We sell small automation cells from a catalogue to machine shops, technical schools and laboratories. We need a six-axis handling arm on a floor pedestal, with a teach pendant, to load machines and move small work; the controller cabinet is bought separately.

1. Volume: 200 a year.
2. Reach: 696 mm from the waist axis to the wrist centre.
3. Payload: 5 kg including the gripper, its centre on the flange's axis and up to 50 mm off the face, in any position.
4. Speed: at least 160°/s at waist and shoulder, 200°/s at the elbow and 290°/s at the wrist.
5. Travel each way: waist 150°, wrist roll 170°, wrist bend 110°. Waist, shoulder and elbow need hard stops in case the control fails.
6. It returns to a taught point within ±0.05 mm.
7. It must not drop its load when the power fails.
8. Tool face to ISO 9409-1-31.5-4-M5. Our benches take the arm's foot with four M12 bolts on a 220 mm square.
9. The controller gives 200 V and 1 kW. Its two arm cables have round plugs of MIL-DTL-26482 shell size 20.
10. No cable or hose outside the arm. The gripper needs one 6 bar air line and eight signal wires, offered at the elbow.
11. Two people set it up: arm at most 50 kg, pedestal at most 55 kg. The arm's foot stands 500 to 650 mm above the floor. Floor space with the pendant stowed: 750 × 550 mm.
12. Workshop dust and oil mist, two shifts; wearing parts must be replaceable.
13. The pendant has a display, keys, an emergency stop and an enabling switch, the last two on two separate channels.
14. Works cost aim: 9,000 euros without controller; tooling at most 60,000 euros in all.
15. We have turning, milling, grinding, sheet metal, welding and painting, and regular suppliers of castings, forgings, extrusions, mouldings, printed parts, gears, heat treatment, circuit boards and cable sets.

---

**What 5 kg does at full stretch**

The reach is divided into 150 mm from waist to shoulder, a 250 mm upper arm, and a forearm 290 long and 60 above the elbow: 150 + 250 + √(290² + 60²) = 696 mm. The flange lies 90 mm beyond the wrist, so the load's centre is 140 mm from it.

I estimate the moving masses as 3.6 kg for the upper arm, 6 for the elbow with its drives, 3.7 for the forearm and 1.8 for the wrist. Holding torques with everything level:

- Shoulder: load 5 × 9.81 × 0.686 = 34 N m, arm about 45, together 79 N m.
- Elbow: load 21 N m, forearm and wrist about 13, together 34 N m.
- Bend: load 6.9 N m, wrist about 0.7, together 7.6 N m. Roll sees the same with the wrist bent square.
- Waist: no weight to hold, but about 7 kg m² to turn.
- Flange: only the work's inertia, as the load is centred.

**Six reducers without backlash**

Repeatability calls for strain-wave units with crossed-roller bearings, each last in its drive. Slack in belts or gears ahead of one is then divided by its ratio.

The shoulder takes a size 25 of the high-torque series, rated 87 N m. The standard series is rated 67 N m, less than the 79 to be held. The elbow takes a size 20 at 40 N m, the roll a size 17 at 16, the bend a size 14 at 7.8 and the flange a size 14 at 5.2. The waist's hollow size 25 peaks at 157 N m, which gives 157 / 7 = 22 rad/s² and full speed in 0.14 s.

Motors of 400, 400, 200, 100, 50 and 50 W give 128, 128, 65, 27, 13 and 8 N m at the outputs before losses, all above the reducers' ratings. The fastest motor is the roll's: 400°/s × 85 / 6 = 5,670 rpm, against a peak of 6,000.

**Getting the cables past the shoulder**

No cable may show, so the harness must cross the shoulder and elbow near their axes. One way is a hollow reducer with its motor beside it on a belt. A 60 mm motor on 60 mm centres would make the shoulder 60 + 30 + 55 = 145 mm across before walls.

I put the motor on the axis inside a 110 mm drum, which swells to 130 over the reducer, and split the upper arm in two. The drive link on one side carries the torque. The cable link on the other runs on a 60 × 78 × 10 ball bearing at each end, and the harness enters through a hub with a 42 mm bore. The forearm, 156 mm wide, swings between the links with 5 mm to spare on the cable side while it isn't rolled.

The waist and roll must pass cables through their centres, so these two get hollow units, belts and acetal guide tubes.

**Keeping weight out of the wrist**

A flange motor in the hand would be the simplest drive. With brake and encoder it is 86 mm long, and moving the load out by that much adds 49 N × 0.086 = 4.2 N m at the bend, which has 0.2 to spare. Both wrist motors therefore lie across the forearm. One belt drives the bend's reducer. The other drives a cross shaft on the bend axis, and mitre gears turn the flange's reducer. A forked forearm supports the wrist on the reducer and on a 45 × 58 × 7 bearing, whose outer ring floats so that the reducer alone places the wrist.

**Castings for 200 a year**

Milling the turret from solid would start from a block of 272 × 351 × 235 mm, 60 kg of aluminium. Die casting would need ten dies for the aluminium housings, links and covers, which the tooling limit rules out. Sand casting in A356 needs only patterns and core boxes, and asks for draft, walls of about 4 to 7 mm and machining stock on the seats.

The base is grey iron: it does not move, so its weight costs no torque, and iron is stiffer at the same wall. Shafts and wear rings are C45, the tool flange is stainless, and round aluminium pieces are turned from 6061. The three small motors share one plate and one pulley design.

The pedestal is a welded box of 3 mm sheet under a 10 mm top. A 350 × 400 mm opening at the back gives access to anchors and foot bolts. The pendant's two ABS shells are moulded, and a foam cord seals their seam.

**Stops that should give way first**

The stretched, loaded arm carries ½ × 7 × 3.14² = 35 J at full waist speed. A screw head under the turret meets a 10 mm thick steel tongue on the base, through polyurethane buffers. At the drive's peak the force is 157 / 0.126 = 1,250 N. Over 40 mm of lever, on a root 15 mm wide, that is 133 MPa, so the tongue stays elastic. In a runaway it bends and is renewed; I estimate that it absorbs 43 J in 10 mm, to be tested. With the drive pushing on, 1,250 N × 10 mm adds 12.5 J to the 35, so the tongue must be made stronger first.

Shoulder sleeves meet buffers on the turret, and soft steel pins stop the elbow. A pin takes about 13 J in 3 mm; the load's ½ × 5 × 1.71² = 7 J, the drive's 4 J and about 3 J from forearm and wrist make 14, so the pins must be made stronger too.

**A harness that twists**

The harness comes in three finished parts, joined at connector blocks behind covers. Its free lengths are 460, 280, 255 and 320 mm at the first four axes. At the roll, 190° in 0.32 m is 590° a metre. Jacketed cable doesn't take that, so the flexing parts are loose, greased ETFE cores, and they count as wearing parts.

Air and two four-core leads end on the elbow's cover. Flat gaskets, lip seals on hardened rings and O-rings keep mist out and grease in.

**Assembly and service**

The waist drive is built on a plate and bolted into the turret from below; the base follows. The shoulder drive slides into its drum, the drive link goes on, then the elbow. The cable link is held beside them while the hubs slide through its bearings. Forearm, wrist and nose follow, then the wrist's belts and the harness. Witness marks give each axis its zero. The shoulder and elbow motors come out only with their reducers.

**Check against the brief**

- Volume: the chosen processes suit 200 a year; the assembly hours aren't worked out yet.
- Reach: met, 696 mm.
- Payload: not yet shown; 79 of 87 N m at the shoulder and 7.6 of 7.8 at the bend. The margins are thin and rest on estimated masses: if weighing uses one up, that reducer must go up a size. Beyond 55 mm the load must fall, to 3.5 kg at 100 mm.
- Speed: met; 180, 180, 225, 400, 330 and 480°/s against 160, 160, 200 and 290.
- Travel: met; waist ±170° for 150°, roll ±190° for 170°, bend ±125° for 110°. With the forearm rolled askew, its edges reach about 85 mm from the midplane, past the cable link's face at 83, so the controller must then bar up to ten degrees at the ends of the elbow's travel.
- Hard stops: fitted at all three axes, but too weak at the waist and the elbow, and missed at the shoulder, where the link may give way first; crash behaviour to be tested. After a shoulder runaway the drive link must be checked for cracks. A cracked link could later drop the arm, so before release the shoulder's stops must get a renewable part that gives way before the link does, at the cost of some travel, and pass a crash test. The model doesn't have this part yet. At the drive's peak the rear stop bears 204 / 0.062 = 3,300 N, before any of the arm's weight, and at full speed the stretched, loaded arm brings about ½ × 4 × 3.14² = 20 J. Still to be worked out are the part's yield force and stroke, how much stronger the link must be at its stops to outlast it, and the travel that is left.
- Repeatability: to be tested.
- Power failure: met for the arm; the gripper must keep its own grip. The shoulder brake holds 1.27 × 101 = 128 N m against 79, and the other loaded axes have brakes too. The waist has none and coasts an estimated 25° under dynamic braking.
- Tool face, foot and plugs: met; four M5 on a 31.5 mm circle, four M12 on a 220 mm square, two shell size 20 sockets.
- Supply: designed for 200 V and 1 kW; the motors' ratings add up to 1.2 kW, so the draw is to be calculated for a work cycle, then tested.
- Cables, air and signals: met; all run inside, and one 6 bar line and 2 × 4 = 8 wires reach the elbow.
- Mass: met by estimate; arm 45 of 50 kg, pedestal 47 of 55 kg, to be confirmed on the scales.
- Foot height: met, 582 mm, within 500 to 650.
- Floor space: met; 640 × 462 mm of 750 × 550, or 690 wide with the handles held out. That leaves 88 mm behind for the controller's plugs, which aren't counted.
- Dust, mist and two shifts: to be tested, once the reducers' life is calculated from the duty. The harness, belts, seals and reducers are replaceable.
- Pendant: display, keys and both two-channel circuits are provided; the safety function is to be tested.
- Cost and tooling: not costed; 9,000 and 60,000 euros stay open until drives, castings and moulds are quoted. Sand castings, shared small parts and catalogue drives serve them.

Two more points are open. The reducers' output screws have only 3.5 to 5 mm of thread, so their lengths must be checked on the supplier's drawings. While the waist turns, the controller must hold the shoulder to 150 N m, to keep the tilt on the waist bearing under its rated 258 N m. Once the parts are weighed, it must be checked that this limit is low enough, and whether the shoulder needs it with the waist at rest too.

design.py (build123d, millimetres) builds the pieces and their assembly, and ends with product, the parts list, where each made piece names the folder of its shop programs. Its other words: bodies: what moves as one, the first standing still; joins: how the copies of a body hold; joints: a tree, each at 0 in the pose drawn; couples: gears, screws, belts and cables; cables: drawn only; order: each copy with the way it comes from, and how far; show: about six seconds of the product at work; stands: false if it is held, hung or bolted down; mounted: what a wall, door or bench holds; yearly: how many are made in a year; spec: the ratings, loads, sizes and flows of such a product; drives: what moves each axis; tools: tool points with their payload. Part 1 of 5:

FILE: design.py
"""Six-axis bench-top arm, 5 kg payload and 696 mm reach, on a steel pedestal with its teach pendant."""

import functools
import math
from collections import namedtuple

from build123d import *


# ---- Axes and pose
SHOULDER_OFFSET, SHOULDER_HEIGHT = 150, 290
UPPER_ARM, ELBOW_OFFSET, FOREARM, HAND = 250, 60, 290, 90
LEAN, FOREARM_RISE, FLANGE_TURN = 28.5, 2, 163

# ---- Shop practice
FIT, WIDE_FIT = 0.03, 0.1  # taken off a spigot; off a turned one over 100 mm
PRESS, SHAFT_PRESS, SLIDE = 0.03, 0.008, 0.01  # one ring of each bearing is pressed (N7 in light metal, or k5 on a shaft), and the other slides (H6 or g6)
LEAD = 0.5  # lead-in chamfer
EDGE_BREAK = 0.5  # on edges that a hand meets
DRAFT, COVER_WALL = 1, 3.8
PITCH = {3: 0.5, 4: 0.7, 5: 0.8, 6: 1, 8: 1.25, 12: 1.75}
CLEAR = {3: 3.4, 4: 4.5, 5: 5.5, 6: 6.6, 8: 8.5, 12: 13.5}
GASKET, GASKET_GAP = 0.5, 0.4
WAIST_BUFFER, SHOULDER_BUFFER, WRIST_BUFFER = (14, 8, 6), (16, 10, 6), (16, 7, 4)  # length, width, thickness
CORD, GROOVE_W, GROOVE_DEPTH, SMALL_RING = 1, 1.5, 0.75, 53  # O-rings in faces, squeezed by a quarter
MARK_D, MARK_DEPTH = 2, 1.2  # witness marks: a pair lines up at each axis's zero, and the encoder's count within that motor turn does the rest
PLUG_D = 5

# ---- Pedestal
STAND_W, STAND_D, STAND_H = 550, 455, 582
STAND_TOP, STAND_FLOOR, STAND_WALL, STAND_RIM, STAND_CORNER = 10, 5, 3, 50, 1
REACH_W, REACH_H = 350, 400  # way in at the back to anchors and foot bolts
HANDLE_W, HANDLE_DROP, HANDLE_ROD, HANDLE_BEND, HANDLE_Z, HANDLE_Y = 120, 52, 8, 12, 529, -10
STRAP_L, STRAP_T, STRAP_BEND, STRAP_PLAY, HANDLE_GAP = 86, 2, 3, 0.5, 1
HOOK_W, HOOK_T, HOOK_OUT, HOOK_LEG, HOOK_LIP = 90, 2, 16, 40, 15

# ---- Base
FOOT_W, FOOT_T, FOOT_R, FOOT_PITCH = 250, 15, 20, 220
BASE_R, BASE_H, BASE_WALL = 118, 118.5, 7
DECK_LOW, DECK_TOP, DECK_PAD = 60, 70, 100
BOX_W, BOX_LOW, BOX_TOP, BOX_BACK, BOX_WALL, BOX_RIM = 150, 5, 108, 212, 6, 12
BOX_MID = (BOX_LOW + BOX_TOP) / 2
CONNECTOR_T, LID_T = 5, 3
STOP_R, STOP_SEAT, STOP_T = 126, BOX_TOP + 1, 10  # waist stop
TONGUE_TIP, TONGUE_ROOT, TONGUE_FROM, TONGUE_TO = 10, 15, 121, 166  # elastic to 270 N m at J1; yields at about 4.3 kN, and so takes 43 J in 10 mm
STOP_PLATE_W, STOP_PLATE_L, STOP_BOSS_L = 82, 28, 12
STOP_SCREWS = [(x, TONGUE_TO + STOP_PLATE_L / 2) for x in (-27, 27)]
FOOT_EARTH = (-112, 84)  # bonds the arm to the cell's frame
FOOT_PADS, FOOT_PAD_T = [(0, -55, 40), (-90, 22, 99)], 1  # reference faces on the foot's front and side: turn, from, to
DOWELS, DOWEL_D, DOWEL_SLOT = [(110, -80), (-110, 60)], 8, 2  # one in a hole and one in a slot, so that any arm fits any pedestal
BASE_CLAMP_Y, BASE_CLAMP_Z, BASE_CLAMP_BOSS = 85, 36, 7.5  # its bosses are as thin as the deck
SOCKETS, SOCKET_D, SOCKET_PITCH, SOCKET_FLANGE = [(-40, 0), (6, 0)], 31, 29.4, 36.5  # MIL-DTL-26482 shell 20
AIR_INLETS, EARTH = [(46, -18), (46, 4)], (46, 24)
BASE_EARTH, TAG_T = (38, 26), 0.8

# ---- Turret
TURRET_LOW, FLANGE_R, FLANGE_T, TURRET_WALL = 120, 136, 11, 7
SKIRT_R, SKIRT_LOW, SKIRT_TOP = 116, 146, 181
BODY_HALF, BODY_LOW, BODY_CENTRE, BODY_FRONT, NECK_HALF = 104, 150, 16, 122, 68
NEAR_CORNER, FAR_CORNER = 94, 78
ROOF_Z, ROOF_SLOPE, ROOF_PAD = 275, 19.5, 2
HATCH_X, HATCH_W, HATCH_L, HATCH_RIM = 10, 142, 108, 12  # lies over the four screws that tension the J1 belt
NECK_LOW, CHIN_Y, CHIN_Z = 186, 174, 225
DRUM_NEAR, DRUM_FAR, DRUM_R, BULGE_R, BULGE_FROM, BULGE_TO = -72, 120, 55, 65, 62, 75
FITTINGS, PLUGS = [(-12, 226), (-12, 192)], [(-60, 215), (-75, 202)]
RIVETS = [(-43, 133), (-27, 121)]  # on the drum beside the chin: x, degrees forward from the top
FORWARD_STOP, FORWARD_RAMP = 152, 30  # the lean at which the upper arm meets its buffer under the drum, and that buffer's slope
BACK_STOP, BACK_STOP_RISE = -84, -0.5  # the other buffer: along the roof, and above it
SHELF_Z, SHELF_T, SHELF_POSTS, SHELF_BUSH, SHELF_SLOT = 193, 3, [(-62, -54), (10, -40), (-14, 36)], (-30, -50), 6
SHELF_BLOCKS = [(-30, 14), (-52, 14)]
TURRET_EARTH, TURRET_EARTH_DROP, LID_EARTH = (8, 48), 9, (36, 28)  # inside the hatch's rim, and on its cover

# ---- Upper arm
LINK_BACK, LINK_NECK = 17, 20
DRIVE_IN, DRIVE_OUT, DRIVE_WEB, DRIVE_WALL, COLLAR_X = 121.5, 149.5, 131, 7, 116.5
POCKET_COLUMNS, POCKET_ROWS = [(-70, -28), (-21, 10)], [(74, 122), (129, 194)]
STUD, STUD_X, SLEEVE_D, SLEEVE_L = (-51, 58), 114, 18, 16
BACK_STUD, EAR_ROOT, EAR_T = (33, 73), (10, 56), 20
GREASE_R, LINK_PLUG_X = 17, 141
LUG_IN, STOP_LUG, STOP_LUG_X, MARK_LUG, MARK_LUG_X = 54.5, -37, 101, -106, 110
STOP_LUG_H, MARK_LUG_H, LUG_TIP, LUG_TIP_L, LUG_CAST, LUG_ROOT = 11, 9, 10, 9, 13, 18  # the stop lug's tip is milled to width
POINTER, POINTER_D = 135, 8  # on the cable link's collar, degrees forward from the top
CABLE_IN, CABLE_SHANK, CABLE_SEAM, CABLE_OUT, CABLE_R, CABLE_WALL = -73.5, -83, -110, -120.5, 49, 4.5
SUPPORT_SEAT, BEARING_WAY, DRUM_END = -76, 79.5, 11
HUB_SPIGOT, HUB_PILOT, HUB_RIM, HUB_PCD, HUB_BORE = 58, 3, 3, 51, 42
LINK_SCREWS = [(-36, 275), (-44, 128), (-40, -18), (12, 134)]
CLAMPS, CLAMP_SPAN, CLAMP_X, CLAMP_T = [64, 108], 48, -107.5, 2
LINK_EARTH = (-40, 86)
HARNESS_Y = (LINK_BACK - CABLE_R) / 2
DRIVE_COVER_T, DRIVE_COVER_SCREWS = 2, [(0, 0), (-24.5, 125.5), (0, UPPER_ARM)]

# ---- Elbow
ELBOW_R, ELBOW_WALL = 52.5, 5.5
HEAD_NEAR, HEAD_FAR, HEAD_LOW, HEAD_TOP, HEAD_FRONT, HEAD_SEAM, HEAD_R = -50, 76, 15, 103, -44, 62, 12
HEAD_BACK, CAP_BACK, CAP_NEAR, CAP_FAR, CAP_LOW, CAP_TOP = 86, 115, -45, 71, 32, 87
NOSE_R, NOSE_Y, BULKHEAD = 50, -74.5, -31.5
ELBOW_RANGE, OVERTRAVEL = (-251, 49), 1.2  # the stop pins meet the lug that far outside the range, and over 3 degrees before the forearm would meet the shoulder drum
PIN_R, PIN_X, PIN_BOSS, PIN_DEPTH = 61, 93, 22, 18
PIN_D, PIN_LEVER, PIN_HEAD, PIN_HEAD_L = 10, 12, 13, 3  # elastic under J3's peak torque; yields at about 4.2 kN, and so takes 13 J in 3 mm
HEAD_SCREWS = [(x, z) for x in (HEAD_NEAR + 9, HEAD_FAR - 9) for z in (HEAD_LOW + 9, HEAD_TOP - 9)]
USER_SOCKET, USER_AIR = (-27, 49), (-8, 70)
COVER_PLUG, VALVE_Y, VALVE_H = (72, 68), 12, 7
PANEL_Y, PANEL_SCREWS, PANEL_BLOCK, PANEL_BUSH, ELBOW_EARTH = 48, [(14, 26), (14, 92)], (-12, 81), (-21, 36), (1, 26)

# ---- Harness fittings
WAIST_WRAP, ARM_WRAP, WRAP_L, WRAP_SQUEEZE = (17, 25), (14, 20), 12, 0.8  # slit sleeves: the bundle, and the hole that grips them
GROMMET = (12, 16)  # bore, hole
BLOCK_L, BLOCK_W, BLOCK_H, BLOCK_EAR = 44, 18, 14, 2
BLOCK_SCREWS, BLOCK_WAYS, BLOCK_ROW = [(-26, 0), (26, 0)], (-16.5, -5.5, 5.5, 16.5), 4.5
CLIP_D, CLIP_T, CLIP_W, CLIP_REACH = 8, 1.5, 10, 11

# ---- Forearm and wrist
ARM_R, ARM_SEAM, ARM_OUT, ARM_BACK, ARM_WALL, ARM_WEB = 39, 68, 78, 214, 4.5, 44
FORK_GAP, FORK_DEPTH, RING_BOSS = 40, 70, 54
ROOT_R, ROOT_T, ROOT_CONE, ROOT_INSIDE = 53, 8, 44, 208
NEAR_SCREWS = [(205, 34), (205, -34), (88, 35), (88, -35), (-35.5, 0)]
FAR_EAR, FAR_EAR_D = (-38.5, 0), 8  # outside the reducer's seat
FAR_SCREWS = [*NEAR_SCREWS[:4], (30, 35), (30, -35), FAR_EAR]  # but for the last
SEAT_CORE, PRONG_CORE = 61, 54
SERVICE_WINDOW, ARM_BLOCK, ARM_CLIP, ARM_EARTH = (134, 203, -19, 19), (160, -24), (143, 28), (128, 28)  # in and on the far web
ARM_SCREW_SEAT, NOTCH, ACCESS_D = 74, 6, 62
WRIST_R, WRIST_HALF, WRIST_FRONT, WRIST_WALL, WRIST_PILOT = 45, 38.5, 38, 6, 28
NOSE_SCREWS = [(x, z) for x in (-24, 24) for z in (-33.5, 33.5)]
NOSE_W, NOSE_H, NOSE_D = 60, 78, 74
TRUNNION_PCD, MITRE_BACK, MITRE_TOE, SHIM = 36, 23, 9.9, 1
SPOT_DEPTH, ROOT_SPOT_D, ROOT_SPOT_PCD, DRIVER_D = 2, 20, 41.5, 6  # spot faces under the J4 and J5 output screws
J5_RING_TURN = 22.5  # keeps the heads of the J5 ring screws clear of the belt
TOOL_D, TOOL_BOSS, TOOL_RECESS, TOOL_PCD, TOOL_STEP = 52, 40, 20, 31.5, 8  # ISO 9409-1-31.5-4-M5

# ---- Strain-wave units, hat type with crossed-roller bearing
Unit = namedtuple("Unit", "outer ring pcd count screw inner length out_pcd out_count cam hat plain thread")  # output holes are plain through the circular spline, and tapped behind it
SIZE14 = Unit(70, 16.5, 64, 8, 3, 50, 23.5, 44, 8, 35, 48, 6, 6)
SIZE17 = Unit(80, 19, 74, 12, 3, 60, 26.5, 54, 16, 43, 60, 6.5, 6)
SIZE20 = Unit(90, 20.5, 84, 12, 3, 70, 29, 62, 16, 51, 70, 7.5, 6)
SIZE25 = Unit(110, 24, 102, 12, 4, 85, 34, 77, 16, 63, 88, 10, 7)
OUTPUT_PLACES = {SIZE14: 12, SIZE17: 20}  # evenly spaced; one in each quarter is taken by the unit's own screw
HAT_SCREWS, HAT_HEAD, HAT_HEAD_ROOM = 2, (5.5, 3), (6, 3.5)  # size 14's own screws stand proud of its hat, between the ring's holes: diameter, height
Hollow = namedtuple("Hollow", "bore shaft end boss boss_end track seal")
HOLLOW25, HOLLOW17 = Hollow(29, 42, 25, 58, 18, 35, 42), Hollow(19, 30, 18, 44, 14, 22, 28)
TRACK_L, CAM_RELIEF = 7, 1  # a hollow shaft runs on past its cam, through a seal in the output casting
ADAPTER_T, HAT_PILOT, OUTPUT_X, MOTOR_WAY = 8, 1.2, 121, 78
J1_OUT, J4_OUT, J5_OUT, J6_HAT = 68, -73, WRIST_HALF, 47
J2_COLLAR, J3_COLLAR, J4_COLLAR, SEAL_W, SEAL_STEP = 95, 80, 70, 4, 5  # a seal's bore is that much wider than its reducer's
WEAR_WALL, BOND = 2, 0.05  # hard rings under the seals' lips, and the play for their retaining compound
HAT_RINGS, OUTPUT_RINGS = {SIZE25: 91, SIZE20: 76}, {SIZE25: 68, SIZE17: 47}
INPUT_SEAL_D, INPUT_SEAL_W = 14, 3
WAIST_D, WAIST_T, WAIST_PILOT, WAIST_STEP, WAIST_PCD = 214, 12, 190, 3, 202
Tube = namedtuple("Tube", "outside bore pilot flange pcd length")
J1_TUBE, J4_TUBE = Tube(27, 23, 37, 62, 52, 88), Tube(18, 15.5, 24, 46, 37, 68)
TUBE_PILOT_L, TUBE_PORTS = 1.5, (-60, 60)  # between a tube's screws, a plug to fill its reducer and one to vent it

# ---- AC servo motors
Motor = namedtuple("Motor", "side flange frame brake encoder spigot pcd shaft out key screws")
M400 = Motor(60, 6, 66, 0, 22, 50, 70, 14, 30, 5, 4)
M400B, M200B = M400._replace(brake=30), M400._replace(frame=48, brake=30)
M100B = Motor(40, 4, 50, 28, 18, 30, 46, 8, 25, 3, 2)
M50B = M100B._replace(frame=40)

# ---- Belt stages
Pulley = namedtuple("Pulley", "teeth pitch groove depth under tip")
P32, P40, P24 = Pulley(32, 5, 3.3, 2.2, 1.14, 0.48), Pulley(40, 3, 2, 1.3, 0.76, 0.3), Pulley(24, 3, 2, 1.3, 0.76, 0.3)  # ISO 13050 H5M and H3M
J1_CENTRES, J4_CENTRES, J5_CENTRES, J6_CENTRES = 60, 44.5, 99, 156
J1_MOTOR_Z, J1_PLATE_T, J1_POSTS = 156, 6, [(x, y) for x in (-16, 14) for y in (-40, 40)]
J4_MOTOR_Y, SMALL_PLATE_T, SMALL_SLOTS = -1, 4, [(x, y) for x in (-12, 12) for y in (-25, 25)]
BELT_X, BELT_3M, BELT_5M, PULLEY_END = 65.9, 6, 9, 28
B688, B6809, B6812 = (8, 16, 5, 10.6), (45, 58, 7, 49), (60, 78, 10, 65.5)  # bore, outside, width, inner ring

# ---- Pendant: X to its right, Y up, Z out of its face, from the seam
PENDANT_AT = (-300, -74, 275)
FACE_Z, BACK_Z, SHELL, FACE_LEAN = 40, -18, 2.5, 7
BARREL_Z, SPUR_Z = FACE_Z + 0.5, FACE_Z - 3
SHELL_FILLET, BOSS_FILLET = SHELL / 2, 0.6  # where the front's walls meet, and at the roots of its bosses
PENDANT_EDGE = [(60, 180), (110, 168), (113, 45), (107, 15), (105, -166), (58, -179)]
GRIP_X, GRIP_TOP, GRIP_LOW, GRIP_Z = 82, 3, -66, 10
STOP_AT, BARREL_R, START_AT, ENABLE_AT = (101, 52), 17, (-91, 40), (-62, -25)
SCREEN_AT, SCREEN_W, SCREEN_H = (0, 118), 128, 66
SCREEN_BOSSES = [(x, SCREEN_AT[1] + y) for x in (-72, 72) for y in (-30, 30)]
BOARD_AT, BOARD_W, BOARD_L, BOARD_Z = (0, -30), 110, 130, 26
BOARD_HOLES = [(x, y) for x in (-50, 50) for y in (-60, 60)]
BOARD_BOSSES = [(x, BOARD_AT[1] + y) for x, y in BOARD_HOLES]
SHELL_BOSSES, BOSS_Z = [(x, y) for half, y in ((86, 112), (70, 0), (86, -150)) for x in (-half, half)], 24
SEAM_GROOVE, SEAM_LIP, SEAM_RIM = (1.2, 2.55), (1.35, 2.4), 3.7  # in from the outside
SEAM_DEPTH, SEAM_LIP_H, SEAM_CORD = 2.5, 1.5, 1.5  # the front's lip squeezes a foam cord in the back's groove by a third
EYE_AT, EYE_TURN, EYE_L, EYE_W, EYE_H = (-122, -101), -35, 20, 12, 36  # a loop on the spur, for a hand strap
TAIL_AT, TAIL_SLOT, BOOT_AT, BOOT_TILT, BOOT_L = (0, 52), 45, (-126, -142, 24), 20, 76
BRACKET_W, BRACKET_T, BRACKET_TOP, SLOT_TOP, SLOT_H, BRACKET_SCREWS = 164, 2.5, 192, 172, 19, [(-45, 126), (45, 126)]
PENDANT_PLUGS = {"cable": (30, -48), "stop 1": (-34, 44), "stop 2": (-43, 44), "start": (34, 44), "enable 1": (38, -22), "enable 2": (47, -22), "display": (0, 42), "keypad": (0, 56)}  # on the board
PENDANT_FEET = [(x, y) for half, y in ((88, -128), (96, 85)) for x in (-half, half)]

# ---- Encoder board and cells under the turret cover
ENCODER_BOARD_AT, ENCODER_W, ENCODER_L, STANDOFF_L = (-41, 0), 54, 96, 8
ENCODER_HOLES = [(x, y) for x in (-22, 22) for y in (-43, 43)]
ENCODER_POSTS = [(ENCODER_BOARD_AT[0] + x, y) for x, y in ENCODER_HOLES]
HOLDER_AT, HOLDER_FLOOR = (5, -22), 2
ENCODER_PLUGS, TRUNK_PLUG, CELL_PLUG = [(9, y) for y in (30, 18, 6, -6, -18, -30)], (-15, -8), (-15, 33)

# ---- Frames. Each drive's own z runs along its axis, toward the output.
ALONG_X, AGAINST_X, FORWARD, BACKWARD, DOWN = Rot(0, 90, 0), Rot(0, -90, 0), Rot(90, 0, 0), Rot(-90, 0, 0), Rot(180, 0, 0)
SHOULDER = Pos(0, -SHOULDER_OFFSET, SHOULDER_HEIGHT)
ON_BASE = Pos(0, 0, STAND_H)
ON_UPPER = ON_BASE * SHOULDER * Rot(-LEAN, 0, 0)
ON_ELBOW = ON_UPPER * Pos(0, 0, UPPER_ARM) * Rot(LEAN - FOREARM_RISE, 0, 0)
ON_WRIST = ON_ELBOW * Pos(0, -FOREARM, ELBOW_OFFSET)
ON_PENDANT = Plane(PENDANT_AT, x_dir=(0, -1, 0), z_dir=(-1, 0, 0)).location
J1 = Pos(0, 0, J1_OUT + SIZE25.length) * DOWN
J2 = SHOULDER * Pos(OUTPUT_X - SIZE25.length, 0, 0) * ALONG_X
J3 = Pos(OUTPUT_X - SIZE20.length, 0, 0) * ALONG_X
J4 = Pos(0, J4_OUT + SIZE17.length, ELBOW_OFFSET) * FORWARD
J5 = Pos(J5_OUT + SIZE14.length, 0, 0) * AGAINST_X
J5_RING = J5 * Rot(0, 0, J5_RING_TURN)
J6 = Pos(0, -J6_HAT, 0) * FORWARD
CROSS = Pos(-J5_OUT - SIZE14.length, 0, 0) * ALONG_X
M1 = Pos(J1_CENTRES, 0, J1_MOTOR_Z) * DOWN * Rot(0, 0, -90)
M2 = J2 * Pos(0, 0, -ADAPTER_T) * Rot(0, 0, 90)
M3 = J3 * Pos(0, 0, -ADAPTER_T) * Rot(0, 0, 90)
M4 = Pos(J4_CENTRES, J4_MOTOR_Y, ELBOW_OFFSET) * FORWARD * Rot(0, 0, 180)
M5 = Pos(ARM_WEB, J5_CENTRES, 0) * ALONG_X * Rot(0, 0, 90)
M6 = Pos(-ARM_WEB, J6_CENTRES, 0) * AGAINST_X * Rot(0, 0, 90)
REAR_FACE = Pos(0, BOX_BACK, BOX_MID) * BACKWARD
ROOF = Pos(0, 0, ROOF_Z) * Rot(-ROOF_SLOPE, 0, 0)
HATCH = ROOF * Pos(HATCH_X, 0, ROOF_PAD)
TURRET_EARTH_SEAT = HATCH * Pos(*TURRET_EARTH, -TURRET_EARTH_DROP)
J1_FLANGE, J4_FLANGE = Pos(0, 0, DECK_LOW) * Rot(0, 0, 90), Pos(0, ROOT_INSIDE, 0) * BACKWARD  # where the cable tubes are screwed on
FORWARD_SEAT = SHOULDER * Rot(FORWARD_STOP, 0, 0) * Pos(STUD_X - SLEEVE_L / 2, *STUD) * Rot(math.degrees(math.atan2(-STUD[0], STUD[1])) + FORWARD_RAMP - 90, 0, 0) * Pos(0, 0, -SLEEVE_D / 2 - SHOULDER_BUFFER[2])
BACK_SEAT = ROOF * Pos(STUD_X - SLEEVE_L / 2, BACK_STOP, BACK_STOP_RISE)
TOOL = J6 * Pos(0, 0, SIZE14.length) * Rot(0, 0, FLANGE_TURN)
BOOT = Pos(*BOOT_AT) * Rot(0, 0, -BOOT_TILT) * FORWARD
ORIGIN, BOTTOM, TOP = Pos(0, 0, 0), (Align.CENTER, Align.CENTER, Align.MIN), (Align.CENTER, Align.CENTER, Align.MAX)
FOOT_BOLTS = [(x, y) for x in (-FOOT_PITCH / 2, FOOT_PITCH / 2) for y in (-FOOT_PITCH / 2, FOOT_PITCH / 2)]
PLATE_SCREWS = [(x * (BOX_W - BOX_RIM - 2) / 2, y * (BOX_TOP - BOX_LOW - BOX_RIM - 2) / 2) for x in (-1, 0, 1) for y in (-1, 1)]
HATCH_SCREWS = [(x * (HATCH_W + HATCH_RIM) / 2, y * (HATCH_L - 20) / 2) for x in (-1, 1) for y in (-1, 0, 1)]
SOCKET_SCREWS = [(x + i * SOCKET_PITCH / 2, y + j * SOCKET_PITCH / 2) for x, y in SOCKETS for i in (-1, 1) for j in (-1, 1)]
HOLDER_SCREWS = [(HOLDER_AT[0], HOLDER_AT[1] + y) for y in (-15, 15)]
CLAMP_SCREWS = [(HARNESS_Y + side * CLAMP_SPAN / 2, z) for z in CLAMPS for side in (-1, 1)]
BASE_CLAMP_SCREWS = [(side * CLAMP_SPAN / 2, BASE_CLAMP_Y) for side in (-1, 1)]


# ======================================================================== Sketching aids
def polar(r, angle):
    return r * math.cos(math.radians(angle)), r * math.sin(math.radians(angle))


def spots(frame, points, z=0):
    return [frame * Pos(x, y, z) for x, y in points]


def bolt_circle(frame, pcd, count, z=0, start=0):
    return spots(frame, [polar(pcd / 2, start + 360 * k / count) for k in range(count)], z)


def on_side(points, x, way):
    """Places at (y, z) on a face across the arm that looks along way x."""
    return [Pos(x, y, z) * (ALONG_X if way > 0 else AGAINST_X) for y, z in points]


def on_end(points, y, way):
    """Places at (x, z) on a face that looks along way y."""
    return [Pos(x, y, z) * (BACKWARD if way > 0 else FORWARD) for x, z in points]


def flipped(places):
    return [place * DOWN for place in places]


def ring_holes(frame, unit, z):
    return bolt_circle(frame, unit.pcd, unit.count, z, 22.5 if unit.count == 8 else 0)


def hat_screws(z):
    return bolt_circle(ORIGIN, SIZE14.pcd, HAT_SCREWS, z)


def output_angles(unit):
    places = OUTPUT_PLACES.get(unit, unit.out_count)
    angles = [360 * k / places for k in range(places)]
    return [angle for angle in angles if angle % 90] if unit in OUTPUT_PLACES else angles


def output_holes(frame, unit, z):
    return spots(frame, [polar(unit.out_pcd / 2, angle) for angle in output_angles(unit)], unit.length + z)


def motor_holes(frame, motor, z):
    return bolt_circle(frame, motor.pcd, motor.screws, z, 45)


def tube_screws(frame, tube, z):
    return flipped(bolt_circle(frame, tube.pcd, 3, z))


def tube_ports(frame, tube, z):
    return flipped(spots(frame, [polar(tube.pcd / 2, angle) for angle in TUBE_PORTS], z))


def hub_screws(frame, z):
    return bolt_circle(frame, HUB_PCD, 6, z, 30)


def on_drum(frame, x, r, angle):
    """A place on a drum about x, so many degrees forward from its top."""
    return frame * Rot(angle, 0, 0) * Pos(x, 0, r)


def holes(places, d, depth):
    with Locations(*places):
        Cylinder(d / 2, depth, align=TOP, mode=Mode.SUBTRACT)


def seat(place, d, depth):
    """A bore with its lead-in."""
    holes([place], d, depth)
    with Locations(place):
        Cone(d / 2, d / 2 + LEAD, LEAD, align=TOP, mode=Mode.SUBTRACT)


def ring_groove(place, bore):
    """A groove in a face for the O-ring of that bore"""
    with BuildSketch(Plane(place), mode=Mode.PRIVATE) as groove:
        Circle((bore + CORD + GROOVE_W) / 2)
        Circle((bore + CORD - GROOVE_W) / 2, mode=Mode.SUBTRACT)
    extrude(groove.sketch, -GROOVE_DEPTH, mode=Mode.SUBTRACT)


def cut_grease_room(face, flange, unit, hollow, tube):
    """What shuts a hollow reducer's output side: O-ring, shaft seal and plugs in the wall between its face and the tube's flange"""
    wall = (face.position - flange.position).length
    ring_groove(face, OUTPUT_RINGS[unit])
    holes([face], unit.cam + 2, CAM_RELIEF)
    seat(face * Pos(0, 0, -CAM_RELIEF), hollow.seal, SEAL_W)
    holes([face], tube.pilot, wall + SPOT_DEPTH)
    holes(tube_screws(flange, tube, 0), 3, wall)
    holes(tube_ports(flange, tube, 0), PLUG_D, wall)


def posts(places, d, height, draft=0):
    with Locations(*places):
        if draft:
            Cone(d / 2 + height * math.tan(math.radians(draft)), d / 2, height, align=TOP)
        else:
            Cylinder(d / 2, height, align=TOP)


def block(x0, x1, y0, y1, z0, z1, mode=Mode.ADD):
    with Locations((min(x0, x1), min(y0, y1), min(z0, z1))):
        Box(abs(x1 - x0), abs(y1 - y0), abs(z1 - z0), align=Align.MIN, mode=mode)


def corners(profile):
    """The (r, z) corners of a turned section given as (diameter, z) or (diameter, z, chamfer)."""
    plain, out = [Vector(p[0] / 2, p[1]) for p in profile], []
    for k, p in enumerate(plain):
        sides = (plain[k - 1], plain[(k + 1) % len(plain)]) if len(profile[k]) > 2 else ()
        out += [p + (q - p).normalized() * profile[k][2] for q in sides] or [p]
    return [(p.X, p.Y) for p in out]


def section(profile):
    with BuildSketch(Plane.XZ, mode=Mode.PRIVATE) as sketch:
        Polygon(*anticlockwise(corners(profile)), align=None)
    return sketch.sketch


def anticlockwise(points):
    area = sum(a[0] * b[1] - b[0] * a[1] for a, b in zip(points, [*points[1:], points[0]]))
    return list(points) if area > 0 else list(points)[::-1]


def outline(plane, points, radius=0):
    with BuildSketch(plane, mode=Mode.PRIVATE) as sketch:
        Polygon(*anticlockwise(points), align=None)
        if radius:
            fillet(sketch.vertices(), radius)
    return sketch.sketch


def panel(plane, x0, x1, y0, y1, radius):
    return outline(plane, [(x0, y0), (x1, y0), (x1, y1), (x0, y1)], radius)


def lugs(plane, pairs, d):
    """Screw bosses, each running from its screw into a wall."""
    with BuildSketch(plane, mode=Mode.PRIVATE) as sketch:
        for screw_at, beyond in pairs:
            SlotCenterPoint((Vector(screw_at) + Vector(beyond)) / 2, beyond, d)
    return sketch.sketch


def blend(first, second, radius, where=lambda edge: True):
    """Two solids as one, with a fillet where they meet."""
    with BuildPart(mode=Mode.PRIVATE) as both:
        add(first)
        add(second)
        fillet(both.edges(Select.NEW).filter_by(where), radius)
    return both.part


def across(x):
    """The side view (y, z) at x."""
    return Plane.YZ.offset(x)


def endwise(y):
    """The front view (x, z) at y; it looks forward."""
    return Plane.XZ.offset(-y)


def tip_d(pulley):
    return round(pulley.teeth * pulley.pitch / math.pi - pulley.under, 2)


def groove_circle(pulley):
    return tip_d(pulley) - 2 * pulley.depth + pulley.groove


def cut_teeth(pulley, z, width):
    """HTD grooves with round roots and rounded tips."""
    tip = tip_d(pulley) / 2
    with BuildSketch(mode=Mode.PRIVATE) as wheel:
        Circle(tip)
        with PolarLocations(groove_circle(pulley) / 2, pulley.teeth):
            Circle(pulley.groove / 2, mode=Mode.SUBTRACT)
        fillet(wheel.vertices(), pulley.tip)
    with BuildSketch(Plane.XY.offset(z), mode=Mode.PRIVATE) as grooves:
        Circle(tip + 0.5)
        add(wheel.sketch, mode=Mode.SUBTRACT)
    extrude(grooves.sketch, -width, mode=Mode.SUBTRACT)


def keyway_top(shaft, key):
    return shaft / 2 + {2: 1, 3: 1.4, 5: 2.3}[key]  # DIN 6885


def cut_keyway(shaft, key, z0, z1):
    block(0, keyway_top(shaft, key), -key / 2, key / 2, z0, z1, Mode.SUBTRACT)


# ======================================================================== Witness marks and plugs
WAIST_MARK, SHOULDER_MARK, ELBOW_MARK = Rot(0, 0, 185), 38, 108
MARKS = {
    "Base": [WAIST_MARK * Pos(BASE_R - 0.7, 0, BASE_H - 6) * ALONG_X],
    "Turret": [WAIST_MARK * Pos(FLANGE_R, 0, TURRET_LOW + 4) * ALONG_X, on_drum(SHOULDER, DRUM_NEAR + 4, DRUM_R, SHOULDER_MARK)],
    "Cable link": [on_drum(Pos(0, 0, z), CABLE_IN - 4, CABLE_R - 1.4, angle) for z, angle in ((0, SHOULDER_MARK), (UPPER_ARM, ELBOW_MARK))],
    "Elbow housing": [on_drum(ORIGIN, DRUM_NEAR + 4, ELBOW_R, ELBOW_MARK), Pos(0, NOSE_Y + 7, ELBOW_OFFSET + NOSE_R - 0.5)],
    "Forearm": [Pos(0, ARM_BACK - 4, ROOT_R), Pos(FORK_GAP + 4, 0, ARM_R), Pos(-FORK_GAP - 3, -ARM_R, 0) * FORWARD],
    "Wrist housing": [Pos(WRIST_HALF - 6, 0, WRIST_R)],
    "Nose plate": [Pos(0, NOSE_H / 2, -4.5) * BACKWARD],
    "Tool flange": [Pos((TOOL_D + 1) / 2, 0, 4) * ALONG_X],
}
GREASE_PORTS = on_side([(y, z) for z in (0, UPPER_ARM) for y in (-GREASE_R, GREASE_R)], DRIVE_WEB, 1)  # to fill and vent J2 and J3
WRIST_PORT = Pos(0, WRIST_R, 0) * BACKWARD  # to grease the mitre gears
LINK_PORT = on_drum(ORIGIN, LINK_PLUG_X, BULGE_R - 1.3, 96)
COVER_PORT = Pos(HEAD_NEAR + 0.3, *COVER_PLUG) * AGAINST_X


def mark(piece):
    holes([place * Pos(0, 0, 0.2) for place in MARKS[piece]], MARK_D, MARK_DEPTH + 0.2)


# ======================================================================== Base
def stop_seat(z):
    """The pad for the waist stop"""
    return panel(Plane.XY.offset(z), -STOP_PLATE_W / 2 - 1, STOP_PLATE_W / 2 + 1, TONGUE_TO - 1, TONGUE_TO + STOP_PLATE_L + 1, 6)


def box_outline():
    """The connector box's rear face."""
    lean = (BOX_TOP - BOX_LOW) * math.tan(math.radians(DRAFT))
    return outline(endwise(BOX_BACK), [(-BOX_W / 2 - lean, BOX_LOW), (BOX_W / 2 + lean, BOX_LOW), (BOX_W / 2, BOX_TOP), (-BOX_W / 2, BOX_TOP)], 5)


def foot_outline():
    """The sole with its two reference pads."""
    with BuildSketch(mode=Mode.PRIVATE) as sole:
        RectangleRounded(FOOT_W, FOOT_W, FOOT_R)
        for turn, start, end in FOOT_PADS:
            add(Rot(0, 0, turn) * panel(Plane.XY, start, end, -FOOT_W / 2 - FOOT_PAD_T, 2 - FOOT_W / 2, 0))
    return sole.sketch


@functools.cache
def base_outside():
    with BuildPart() as base:
        extrude(panel(Plane.XY, -FOOT_W / 2, FOOT_W / 2, -FOOT_W / 2, FOOT_W / 2, FOOT_R), FOOT_T, taper=DRAFT)
        under_box = base.part & Pos(0, FOOT_W / 2) * Box(BOX_W + 14, FOOT_R, FOOT_T, align=BOTTOM, mode=Mode.PRIVATE)
        chamfer(base.faces().sort_by(Axis.Z)[-1].edges(), EDGE_BREAK)
        add(under_box)  # the chamfer stops at the box's blends
        with Locations((0, 0, FOOT_T)):
            Cone(BASE_R + 1, BASE_R - 0.8, BASE_H - FOOT_T, align=BOTTOM)
        fillet([e for e in base.edges().filter_by(GeomType.CIRCLE) if abs(e.center().Z - FOOT_T) < 0.01 and e.radius > BASE_R], 3)
        extrude(box_outline(), BOX_BACK - 60)
        fillet([e for e in base.edges(Select.NEW) if e.center().Z > FOOT_T - 1], 4)
        fillet(base.edges().sort_by(Axis.Z)[-1], EDGE_BREAK)
        extrude(stop_seat(STOP_SEAT), BOX_TOP - 1 - STOP_SEAT, taper=-5)
    return base.part


@functools.cache
def base_well():
    """The open well above the deck"""
    with BuildPart() as well:
        with Locations((0, 0, DECK_TOP - 2)):
            Cone(BASE_R - BASE_WALL - 1.5, BASE_R - BASE_WALL, BASE_H - DECK_TOP + 8, align=BOTTOM)
        fillet(well.edges().sort_by(Axis.Z)[0], 4)
        holes([Pos(0, 0, DECK_TOP)], DECK_PAD, 4)
    return well.part


@functools.cache
def base_room():
    """The room under the deck and in the connector box"""
    with BuildPart() as room:
        with Locations((0, 0, -3)):
            Cylinder(BASE_R - BASE_WALL, DECK_LOW + 4, align=BOTTOM)
        fillet(room.edges().sort_by(Axis.Z)[-1], 5)
        holes([Pos(0, 0, DECK_LOW + 2)], DECK_PAD, 2)
        for angle in (45, 135, 225, 315):
            with Locations(Rot(0, 0, angle)):
                block(DECK_PAD / 2 + 2, BASE_R, -3, 3, DECK_LOW - 22, DECK_LOW + 2, Mode.SUBTRACT)
        half = BOX_W / 2 - BOX_WALL
        extrude(panel(endwise(BOX_BACK - 10), -half, half, BOX_LOW + BOX_WALL, BOX_TOP - BOX_WALL, 5), BOX_BACK - 10 - BASE_R - 2)
        extrude(panel(endwise(BASE_R + 4), -55, 55, FOOT_T + 2, DECK_LOW - 4, 8), 40)
        half = BOX_W / 2 - BOX_RIM
        extrude(panel(endwise(BOX_BACK + 3), -half, half, BOX_LOW + BOX_RIM, BOX_TOP - BOX_RIM, 8), 15)
        half = BOX_W / 2 - BOX_WALL
        with BuildSketch(Plane.XY.offset(FOOT_T + 2)):
            with Locations((0, BASE_R - 8)):
                Rectangle(2 * half, 24)
            Circle(BASE_R + 1, mode=Mode.SUBTRACT)
        extrude(amount=BOX_TOP - BOX_WALL - FOOT_T - 7)
        with Locations(*spots(ORIGIN, BASE_CLAMP_SCREWS, BASE_CLAMP_Z)):
            Cone(BASE_CLAMP_BOSS / 2, BASE_CLAMP_BOSS / 2 + 0.5, DECK_LOW + 2 - BASE_CLAMP_Z, align=BOTTOM, mode=Mode.SUBTRACT)
        with Locations(*spots(ORIGIN, STOP_SCREWS, STOP_SEAT - STOP_BOSS_L)):
            Cone(8, 9, STOP_BOSS_L, align=BOTTOM, mode=Mode.SUBTRACT)
    return room.part


def dowel_slot(z, width):
    """It points at the other dowel."""
    (x0, y0), (x1, y1) = DOWELS
    with BuildSketch(Plane.XY.offset(z), mode=Mode.PRIVATE) as slot:
        with Locations((x1, y1)):
            SlotCenterToCenter(DOWEL_SLOT, width, rotation=math.degrees(math.atan2(y0 - y1, x0 - x1)))
    return slot.sketch


def make_base():
    with BuildPart() as base:
        add(base_outside())
        for turn, start, end in FOOT_PADS:
            with Locations(Rot(0, 0, turn)):
                block(start, end, -FOOT_W / 2 - FOOT_PAD_T, 2 - FOOT_W / 2, 0, FOOT_T)
        sole, rear = base.faces().sort_by(Axis.Z)[0], base.faces().sort_by(Axis.Y)[-1]
        pad_tops = [base.faces().sort_by(axis)[0].edges().sort_by(Axis.Z)[-1] for axis in (Axis.X, Axis.Y)]
        stop_rim = base.edges().filter_by_position(Axis.Z, STOP_SEAT - 0.01, STOP_SEAT + 0.01)
        chamfer([*sole.edges(), *rear.edges(), *pad_tops, *stop_rim], EDGE_BREAK)
        add([base_well(), base_room()], mode=Mode.SUBTRACT)
        holes([Pos(*DOWELS[0]) * DOWN], DOWEL_D + 2 * SLIDE, DOWEL_D + 1.5)
        extrude(dowel_slot(0, DOWEL_D + FIT), DOWEL_D + 1.5, mode=Mode.SUBTRACT)
        holes(flipped(spots(ORIGIN, BASE_CLAMP_SCREWS, BASE_CLAMP_Z)), 3, 10)
        mark("Base")
        holes(spots(ORIGIN, FOOT_BOLTS, FOOT_T), CLEAR[12], FOOT_T)
        seat(Pos(0, 0, DECK_TOP), SIZE25.inner, DECK_TOP - J1_OUT)
        cut_grease_room(Pos(0, 0, J1_OUT), J1_FLANGE, SIZE25, HOLLOW25, J1_TUBE)
        holes(output_holes(J1, SIZE25, J1_OUT - DECK_LOW), CLEAR[4], 12)
        holes(spots(ORIGIN, STOP_SCREWS, STOP_SEAT), 8, STOP_BOSS_L + 1)
        holes([Pos(*FOOT_EARTH, FOOT_T)], 8, FOOT_T)
        holes([Pos(*BASE_EARTH, DECK_LOW) * DOWN], 4, 8)
        holes(spots(REAR_FACE, PLATE_SCREWS), 4, 9)
    return base.part


# ======================================================================== Turret
def turret_body(wall):
    """The box with its round back, falling roof and the notch that the cable link swings in."""
    half, front, ease = BODY_HALF - wall, BODY_FRONT - wall, 0.4 * wall
    with BuildPart(mode=Mode.PRIVATE) as body:
        with BuildSketch(Plane.XY.offset(BODY_LOW + wall)) as plan:
            with BuildLine():
                Polyline((-half, BODY_CENTRE), (-half, ease - NEAR_CORNER), (ease - NECK_HALF, -front), (NECK_HALF - ease, -front), (half, ease - FAR_CORNER), (half, BODY_CENTRE))
                ThreePointArc((half, BODY_CENTRE), (0, BODY_CENTRE + half), (-half, BODY_CENTRE))
            make_face()
            fillet([v for v in plan.vertices() if v.Y < 0], 20 - wall)
        extrude(amount=200, dir=(0, 0, 1))
        split(bisect_by=Plane(ROOF * Pos(0, 0, -wall)), keep=Keep.BOTTOM)
        fillet(body.faces().filter_by(Plane(ROOF))[0].edges(), 11 - wall)
        fillet(body.faces().sort_by(Axis.Z)[0].edges(), 3 if wall else 6)
        notch = [(-76 + wall, 330), (-92 + wall, 254 - ease), (-130 + wall, 190 - ease), (-160, 190 - ease), (-160, 330)]
        extrude(outline(across(DRUM_NEAR + 2 + wall), notch), -60, mode=Mode.SUBTRACT)
    return body.part


def turret_neck(wall):
    """The rounded prop between the body and the shoulder drum."""
    chin = [(-BODY_FRONT + 9 + wall, NECK_LOW - 6 + wall / 2), (-CHIN_Y + wall, CHIN_Z + wall / 2), (-CHIN_Y + wall, SHOULDER_HEIGHT - 8)]
    with BuildPart(mode=Mode.PRIVATE) as neck:
        extrude(outline(across(0), [*chin, (-100, SHOULDER_HEIGHT + 9 - wall), (-84, NECK_LOW - 6 + wall / 2)], 12 - wall), NECK_HALF - 1 - 1.2 * wall, both=True)
        fillet([e for e in neck.edges() if abs(e.center().X) > 1], 9 - wall)
    return neck.part


def turret_skirt():
    with BuildPart(mode=Mode.PRIVATE) as skirt:
        with BuildSketch(Plane.XZ) as half:
            Polygon((0, TURRET_LOW), (FLANGE_R, TURRET_LOW), (FLANGE_R, TURRET_LOW + FLANGE_T), (SKIRT_R + 2, TURRET_LOW + FLANGE_T + 5), (SKIRT_R, SKIRT_LOW), (BODY_HALF - 2, SKIRT_TOP + 5), (0, SKIRT_TOP + 5), align=None)
            fillet([v for v in half.vertices() if abs(v.X - SKIRT_R - 2) < 0.01], 9)
            fillet([v for v in half.vertices() if v.X > FLANGE_R - 0.1 and v.Y > TURRET_LOW + 1], 5)
        revolve(axis=Axis.Z)
    return skirt.part


def shoulder_drum():
    """The drum with its bulge for the reducer, on the neck, with the flat chin under it."""
    with BuildPart(mode=Mode.PRIVATE) as drum:
        with BuildSketch(Plane.XY.offset(SHOULDER_HEIGHT)) as half:
            with Locations((0, -SHOULDER_OFFSET)):
                Polygon((DRUM_NEAR, 0), (DRUM_FAR, 0), (DRUM_FAR, BULGE_R), (BULGE_TO, BULGE_R), (BULGE_FROM, DRUM_R), (DRUM_NEAR, DRUM_R), align=None)
            fillet([v for v in half.vertices() if BULGE_FROM - 1 < v.X < BULGE_TO + 1], 12)
        revolve(axis=Axis((0, -SHOULDER_OFFSET, SHOULDER_HEIGHT), (1, 0, 0)))
    with BuildPart(mode=Mode.PRIVATE) as chin:
        loft([panel(Plane.XY.offset(CHIN_Z + 6), -56, 62, -CHIN_Y - 6, -SHOULDER_OFFSET, 9), panel(Plane.XY.offset(CHIN_Z + 47), -20, 58, -CHIN_Y - 27.5, -SHOULDER_OFFSET, 9)], ruled=True)
        fillet(chin.faces().sort_by(Axis.Z)[0].edges(), 4)
    return blend(blend(drum.part, turret_neck(0), 4), chin.part, 2)


@functools.cache
def turret_outside():
    with BuildPart() as turret:
        add(blend(blend(turret_skirt(), turret_body(0), 10), shoulder_drum(), 2, lambda edge: edge.center().Z < CHIN_Z - 10))
        extrude(panel(Plane(HATCH), -HATCH_W / 2 - HATCH_RIM, HATCH_W / 2 + HATCH_RIM, -HATCH_L / 2 - HATCH_RIM, HATCH_L / 2 + HATCH_RIM, 16), -ROOF_PAD - 4)
        posts(on_side(FITTINGS, -BODY_HALF - 3, -1), 19, 5, 30)
        posts(on_side(PLUGS, -BODY_HALF - 1.5, -1), 5, 3, 25)
        posts([on_drum(SHOULDER, x, DRUM_R + 1.5, angle) for x, angle in RIVETS], 3, 3, 25)
        with Locations(FORWARD_SEAT):  # the shoulder's stops
            block(-SLEEVE_L / 2, SLEEVE_L / 2, -SHOULDER_BUFFER[1] / 2, 14, -16, 0)
        with Locations(BACK_SEAT):
            block(-SLEEVE_L, SLEEVE_L / 2, -9, 9, -22, 0)
    return turret.part


@functools.cache
def turret_room():
    """The hollow from the waist through the neck into the drum"""
    with BuildPart() as room:
        add(turret_body(TURRET_WALL))
        revolve(section([(0, TURRET_LOW - 3), (WAIST_PILOT - 5, TURRET_LOW - 3), (WAIST_PILOT - 5, TURRET_LOW + 4), (WAIST_PILOT + 1, TURRET_LOW + 7), (WAIST_PILOT + 1, TURRET_LOW + 15), (2 * SKIRT_R - 15, SKIRT_LOW - 1), (2 * BODY_HALF - 18, SKIRT_TOP + 3), (0, SKIRT_TOP + 3)]), Axis.Z)
        holes([SHOULDER * Pos(DRUM_FAR, 0, 0) * ALONG_X], 2 * BULGE_R - 4, DRUM_FAR - BULGE_FROM)
        add(turret_neck(TURRET_WALL))
        holes([SHOULDER * Pos(DRUM_NEAR, 0, 0) * AGAINST_X], 2 * (DRUM_R - 7), DRUM_END + 3)  # leaves the end wall whole
        with Locations(SHOULDER * ALONG_X):
            add(drum_room(2 * (DRUM_R - 6), OUTPUT_X - SIZE25.length - ADAPTER_T, SIZE25))
        extrude(panel(Plane(HATCH * Pos(0, 0, 3)), -HATCH_W / 2, HATCH_W / 2, -HATCH_L / 2, HATCH_L / 2, 10), -16)
        extrude(lugs(Plane(HATCH * Pos(0, 0, 1 - TURRET_EARTH_DROP)), [(TURRET_EARTH, (TURRET_EARTH[0], HATCH_L / 2 + 6))], 11), -12, mode=Mode.SUBTRACT)
    return room.part


def drum_room(d, seat_x, unit):
    """The cored hollow of a drum about z, with stock on the seats at both ends"""
    near = DRUM_NEAR + DRUM_END
    with BuildPart(mode=Mode.PRIVATE) as room:
        revolve(section([(0, DRUM_NEAR - 3), (HUB_BORE, DRUM_NEAR - 3), (HUB_BORE, near, 1.5), (d - 8, near), (d, near + 4), (d, seat_x - 18), (MOTOR_WAY - 4, seat_x - 11), (MOTOR_WAY - 4, seat_x + 2), (unit.outer - 4, seat_x + 2), (unit.outer - 4, DRUM_FAR + 3), (0, DRUM_FAR + 3)]), Axis.Z)
    return room.part


def drum_rims(casting):
    """The outer edges of a drum's two end faces."""
    ends = [f for f in casting.faces().filter_by(Plane.YZ) if round(f.center().X, 2) in (DRUM_NEAR, DRUM_FAR)]
    return [edge for end in ends for edge in end.outer_wire().edges()]

def cut_drum_seats(frame, unit):
    """Seal and reducer seats at the far end of a drum and the hub's pilot at the near end"""
    mouth = DRUM_FAR - OUTPUT_X + unit.length
    seat(frame * Pos(0, 0, mouth), unit.outer + SEAL_STEP, SEAL_W)
    seat(frame * Pos(0, 0, mouth - SEAL_W), unit.outer, mouth - SEAL_W + ADAPTER_T)
    holes([frame * Pos(0, 0, -ADAPTER_T)], MOTOR_WAY, 14)
    holes(ring_holes(frame, unit, -ADAPTER_T), unit.screw, 2 * unit.screw + 3)
    near = frame * Pos(0, 0, mouth - DRUM_FAR + DRUM_NEAR)
    seat(near * DOWN, HUB_SPIGOT, HUB_PILOT)
    holes(flipped(hub_screws(near, HUB_PILOT)), 3, DRUM_END - HUB_PILOT)


def make_turret():
    with BuildPart() as turret:
        add(turret_outside())
        chamfer([*drum_rims(turret), *turret.faces().sort_by(Axis.Z)[0].edges()], EDGE_BREAK)
        add(turret_room(), mode=Mode.SUBTRACT)
        seat(Pos(0, 0, TURRET_LOW) * DOWN, WAIST_PILOT, 8)
        holes(flipped(bolt_circle(ORIGIN, WAIST_PCD, 12, TURRET_LOW)), 5, 12)
        holes([Pos(0, -STOP_R, TURRET_LOW) * DOWN], 8, 16)
        mark("Turret")
        cut_drum_seats(J2, SIZE25)
        holes(spots(HATCH, HATCH_SCREWS), 4, 13)
        holes([TURRET_EARTH_SEAT * Pos(0, 0, 1)], 10, 1)
        holes([TURRET_EARTH_SEAT], 4, 12)
        for place, thread in zip(on_side(FITTINGS, -BODY_HALF - 3, -1), (10, 6)):
            holes([place], thread, 13)
    return turret.part


# ======================================================================== Upper arm
def link_outline(plane, low, high, inset=0):
    """Two round ends, a straight front edge and a set-back rear edge."""
    slant = math.degrees(math.asin((low - high) / UPPER_ARM))
    (y0, z0), (y1, z1) = polar(low - inset, 180 - slant), polar(high - inset, 180 - slant)
    back, neck = LINK_BACK - inset, LINK_NECK + inset
    rise = [math.sqrt((r + LINK_NECK) ** 2 - (back + neck) ** 2) for r in (low, high)]
    share = [(r - inset) / (r + LINK_NECK) for r in (low, high)]
    with BuildSketch(plane, mode=Mode.PRIVATE) as sketch:
        with BuildLine():
            foot = ThreePointArc((y0, z0), (0, inset - low), ((back + neck) * share[0], rise[0] * share[0]))
            RadiusArc(foot @ 1, (back, rise[0]), neck)
            rear = Line((back, rise[0]), (back, UPPER_ARM - rise[1]))
            throat = RadiusArc(rear @ 1, ((back + neck) * share[1], UPPER_ARM - rise[1] * share[1]), neck)
            ThreePointArc(throat @ 1, (0, UPPER_ARM + high - inset), (y1, UPPER_ARM + z1))
            Line((y1, UPPER_ARM + z1), (y0, z0))
        make_face()
    return sketch.sketch


def lug_frame(angle):
    """On the elbow axis, with -y pointing at a lug."""
    return Pos(0, 0, UPPER_ARM) * Rot(-angle, 0, 0)


def lug_section(angle, x, width, height):
    return panel(Plane(lug_frame(angle) * across(x).location), -LUG_IN - height, -LUG_IN, -width / 2, width / 2, 1)


DRIVE_ENDS = [(0, BULGE_R - 1, SIZE25, J2_COLLAR), (UPPER_ARM, ELBOW_R, SIZE20, J3_COLLAR)]


def under_ring(collar):
    """The cast collar that a wear ring is bonded on."""
    return collar - 2 * WEAR_WALL - BOND


def output_frame(z, unit):
    return Pos(OUTPUT_X - unit.length, 0, z) * ALONG_X


@functools.cache
def drive_link_casting():
    with BuildPart() as link:
        extrude(link_outline(across(DRIVE_IN), BULGE_R - 1, ELBOW_R), DRIVE_OUT - DRIVE_IN, dir=(1, 0, 0), taper=DRAFT)
        fillet(link.faces().sort_by(Axis.X)[-1].edges(), 5)
        extrude(lugs(across(DRIVE_IN), [(BACK_STUD, EAR_ROOT)], SLEEVE_D + 5), EAR_T, dir=(1, 0, 0), taper=2)
        for y0, y1 in POCKET_COLUMNS:
            for z0, z1 in POCKET_ROWS:
                front = [max(y0, DRIVE_WALL + 1 - BULGE_R + z * (BULGE_R - 1 - ELBOW_R) / UPPER_ARM) for z in (z0, z1)]
                extrude(outline(across(DRIVE_IN), [(front[0], z0), (y1, z0), (y1, z1), (front[1], z1)], 7), DRIVE_OUT - DRIVE_IN - 6, taper=3, mode=Mode.SUBTRACT)
        for z, r, _, _ in DRIVE_ENDS:
            with Locations(Pos(DRIVE_OUT, 0, z) * ALONG_X):  # screw well
                Cone(r - DRIVE_WALL - 2, r - DRIVE_WALL - 1, DRIVE_OUT - DRIVE_WEB, align=TOP, mode=Mode.SUBTRACT)
        posts(on_side([(0, 0), (0, UPPER_ARM)], DRIVE_OUT, 1), 12, DRIVE_OUT - DRIVE_WEB, 3)
        posts(on_side([STUD, BACK_STUD], STUD_X, -1), SLEEVE_D, DRIVE_IN - STUD_X, 2)
        extrude(lug_section(MARK_LUG, DRIVE_IN, 8, MARK_LUG_H), MARK_LUG_X - DRIVE_IN)
        extrude(panel(Plane(lug_frame(MARK_LUG) * across(DRIVE_IN).location), -LUG_IN - MARK_LUG_H, -ELBOW_R + 2, -4, 4, 1), 6)
        # The stop lug bears twice the force at which the stop pins yield
        stations = [(STOP_LUG_X, LUG_CAST), (STOP_LUG_X + LUG_TIP_L, LUG_CAST), (DRIVE_IN, LUG_ROOT), (DRIVE_IN + 10, LUG_CAST)]
        loft([lug_section(STOP_LUG, x, width, STOP_LUG_H) for x, width in stations], ruled=True)
    return link.part


def make_drive_link():
    with BuildPart() as link:
        add(drive_link_casting())
        for z, _, unit, collar in DRIVE_ENDS:
            with Locations(Pos(0, 0, z) * ALONG_X):
                add(turned([(0, COLLAR_X), (under_ring(collar), COLLAR_X, LEAD), (under_ring(collar), DRIVE_IN), (0, DRIVE_IN)]))
            seat(Pos(COLLAR_X, 0, z) * AGAINST_X, unit.inner, OUTPUT_X - COLLAR_X)
            holes([Pos(OUTPUT_X, 0, z) * AGAINST_X], unit.cam + 3, 2)
            holes(output_holes(output_frame(z, unit), unit, DRIVE_WEB - OUTPUT_X), CLEAR[unit.screw], 12)
        holes(on_side([STUD, BACK_STUD], STUD_X, -1), 8, 18)
        with Locations(lug_frame(STOP_LUG)):
            for side in (-1, 1):
                block(STOP_LUG_X, STOP_LUG_X + LUG_TIP_L, -LUG_IN, -LUG_IN - STOP_LUG_H, side * LUG_TIP / 2, side * LUG_CAST, Mode.SUBTRACT)
        holes(GREASE_PORTS, PLUG_D, DRIVE_WEB - OUTPUT_X)
        holes([LINK_PORT * Pos(0, 0, 0.5)], PLUG_D, DRIVE_WALL + 3)
        holes(on_side(DRIVE_COVER_SCREWS, DRIVE_OUT, 1), 4, 10)
    return link.part


@functools.cache
def cable_link_outside():
    with BuildPart() as link:
        extrude(link_outline(across(CABLE_SEAM), CABLE_R, CABLE_R), CABLE_SHANK - CABLE_SEAM, dir=(1, 0, 0), taper=1.5)
        posts(on_side([(0, 0), (0, UPPER_ARM)], CABLE_IN, 1), 2 * CABLE_R - 3, CABLE_IN - CABLE_SHANK, 1.5)
        posts([Pos(0, 0, UPPER_ARM) * Rot(POINTER, 0, 0) * Pos(CABLE_IN, 0, CABLE_R - 1) * ALONG_X], POINTER_D, CABLE_IN - CABLE_SHANK, 1.5)
    return link.part


@functools.cache
def cable_link_room():
    """The harness trough with its bosses"""
    floor = CABLE_SHANK - CABLE_WALL
    with BuildPart() as room:
        extrude(link_outline(across(CABLE_SEAM), CABLE_R, CABLE_R, CABLE_WALL), floor - CABLE_SEAM, dir=(1, 0, 0), taper=1.5)
        fillet(room.faces().sort_by(Axis.X)[-1].edges(), 2)
        for screws, top in ((LINK_SCREWS, CABLE_SEAM), ([*CLAMP_SCREWS, LINK_EARTH], CLAMP_X)):
            extrude(lugs(across(top), [((y, z), (y + math.copysign(9, y), z)) for y, z in screws], 9), floor - top + 1, dir=(1, 0, 0), mode=Mode.SUBTRACT)
    return room.part


def make_cable_link():
    with BuildPart() as link:
        add(cable_link_outside())
        add(cable_link_room(), mode=Mode.SUBTRACT)
        for z in (0, UPPER_ARM):
            mouth = Pos(CABLE_SHANK - CABLE_WALL, 0, z) * AGAINST_X
            holes([Pos(CABLE_SEAM, 0, z) * AGAINST_X], BEARING_WAY, CABLE_SHANK - CABLE_WALL - CABLE_SEAM)
            seat(mouth, B6812[1] - PRESS, SUPPORT_SEAT - CABLE_SHANK + CABLE_WALL)
            holes([mouth], B6812[1] - 5, CABLE_IN - CABLE_SHANK + CABLE_WALL)
        holes(on_side([LINK_EARTH], CLAMP_X, -1), 4, 8)
        holes(on_side(LINK_SCREWS, CABLE_SEAM, -1), 4, 12)
        holes(on_side(CLAMP_SCREWS, CLAMP_X, -1), 3, 10)
        mark("Cable link")
    return link.part


def cover_shapes(shape, seam, out, edge, screws, boss, ears=()):
    """The outside of a shallow cast lid, and its hollow with a boss for each screw."""
    way = math.copysign(1, out)
    with BuildPart(mode=Mode.PRIVATE) as cover:
        extrude(shape(across(seam), 0), abs(out - seam), dir=(way, 0, 0), taper=2)
        fillet(cover.faces().sort_by(Axis.X)[-1 if way > 0 else 0].edges(), edge)
        for place, d in ears:
            posts([place], d, abs(place.position.X - seam), 2)
    with BuildPart(mode=Mode.PRIVATE) as hollow:
        extrude(shape(across(seam), COVER_WALL), abs(out - seam) - COVER_WALL, dir=(way, 0, 0), taper=3)
        fillet(hollow.faces().sort_by(Axis.X)[-1 if way > 0 else 0].edges(), max(edge - 3.5, 2))
        with Locations(*on_side(screws, seam, way)):
            Cone(boss / 2, boss / 2 + 0.5, 10, align=BOTTOM, mode=Mode.SUBTRACT)
    return cover.part, hollow.part


@functools.cache
def link_cover_shapes():
    return cover_shapes(lambda plane, inset: link_outline(plane, CABLE_R, CABLE_R, inset), CABLE_SEAM - GASKET_GAP, CABLE_OUT, LINK_COVER_R, LINK_SCREWS, 14)


LINK_SCREW_SEAT, LINK_NOTCH, LINK_COVER_R = CABLE_OUT + 6, 8, 7


def link_notches():
    """From each screw out over the nearest edge."""
    outward = [Vector(y, z - min(max(z, 0), UPPER_ARM)).normalized() * (LINK_NOTCH + 2) for y, z in LINK_SCREWS]
    return [[(y, z), (y + out.X, z + out.Y)] for (y, z), out in zip(LINK_SCREWS, outward)]


def make_link_cover():
    with BuildPart() as cover:
        add(link_cover_shapes()[0])
        add(link_cover_shapes()[1], mode=Mode.SUBTRACT)
        extrude(lugs(across(LINK_SCREW_SEAT), link_notches(), LINK_NOTCH), LINK_SCREW_SEAT - CABLE_OUT + 1, dir=(-1, 0, 0), mode=Mode.SUBTRACT)
        chamfer(cover.edges(Select.NEW), EDGE_BREAK)
        holes(on_side(LINK_SCREWS, CABLE_OUT, -1), CLEAR[4], 12)
    return cover.part


# ======================================================================== Elbow
def head_outline(y, inset=0):
    return panel(endwise(y), HEAD_NEAR + inset, HEAD_FAR - inset, HEAD_LOW + inset, HEAD_TOP - inset, HEAD_R - inset)


def corner_lugs(y, d):
    with BuildSketch(endwise(y), mode=Mode.PRIVATE) as sketch:
        with Locations(*[(x + math.copysign(8, x), z + math.copysign(8, z - ELBOW_OFFSET)) for x, z in HEAD_SCREWS]):
            RectangleRounded(16 + d, 16 + d, d / 2)
    return sketch.sketch


def stop_pin_at(limit, side):
    """Where a pin's head meets the stop lug's flank, just outside that end of the elbow's range."""
    lug = STOP_LUG + LEAN - FOREARM_RISE + limit + side * OVERTRAVEL
    return polar(PIN_R, 180 - lug - side * math.degrees(math.asin((LUG_TIP + PIN_HEAD) / 2 / PIN_R)))


STOP_PINS = [stop_pin_at(limit, side) for limit, side in zip(ELBOW_RANGE, (-1, 1))]
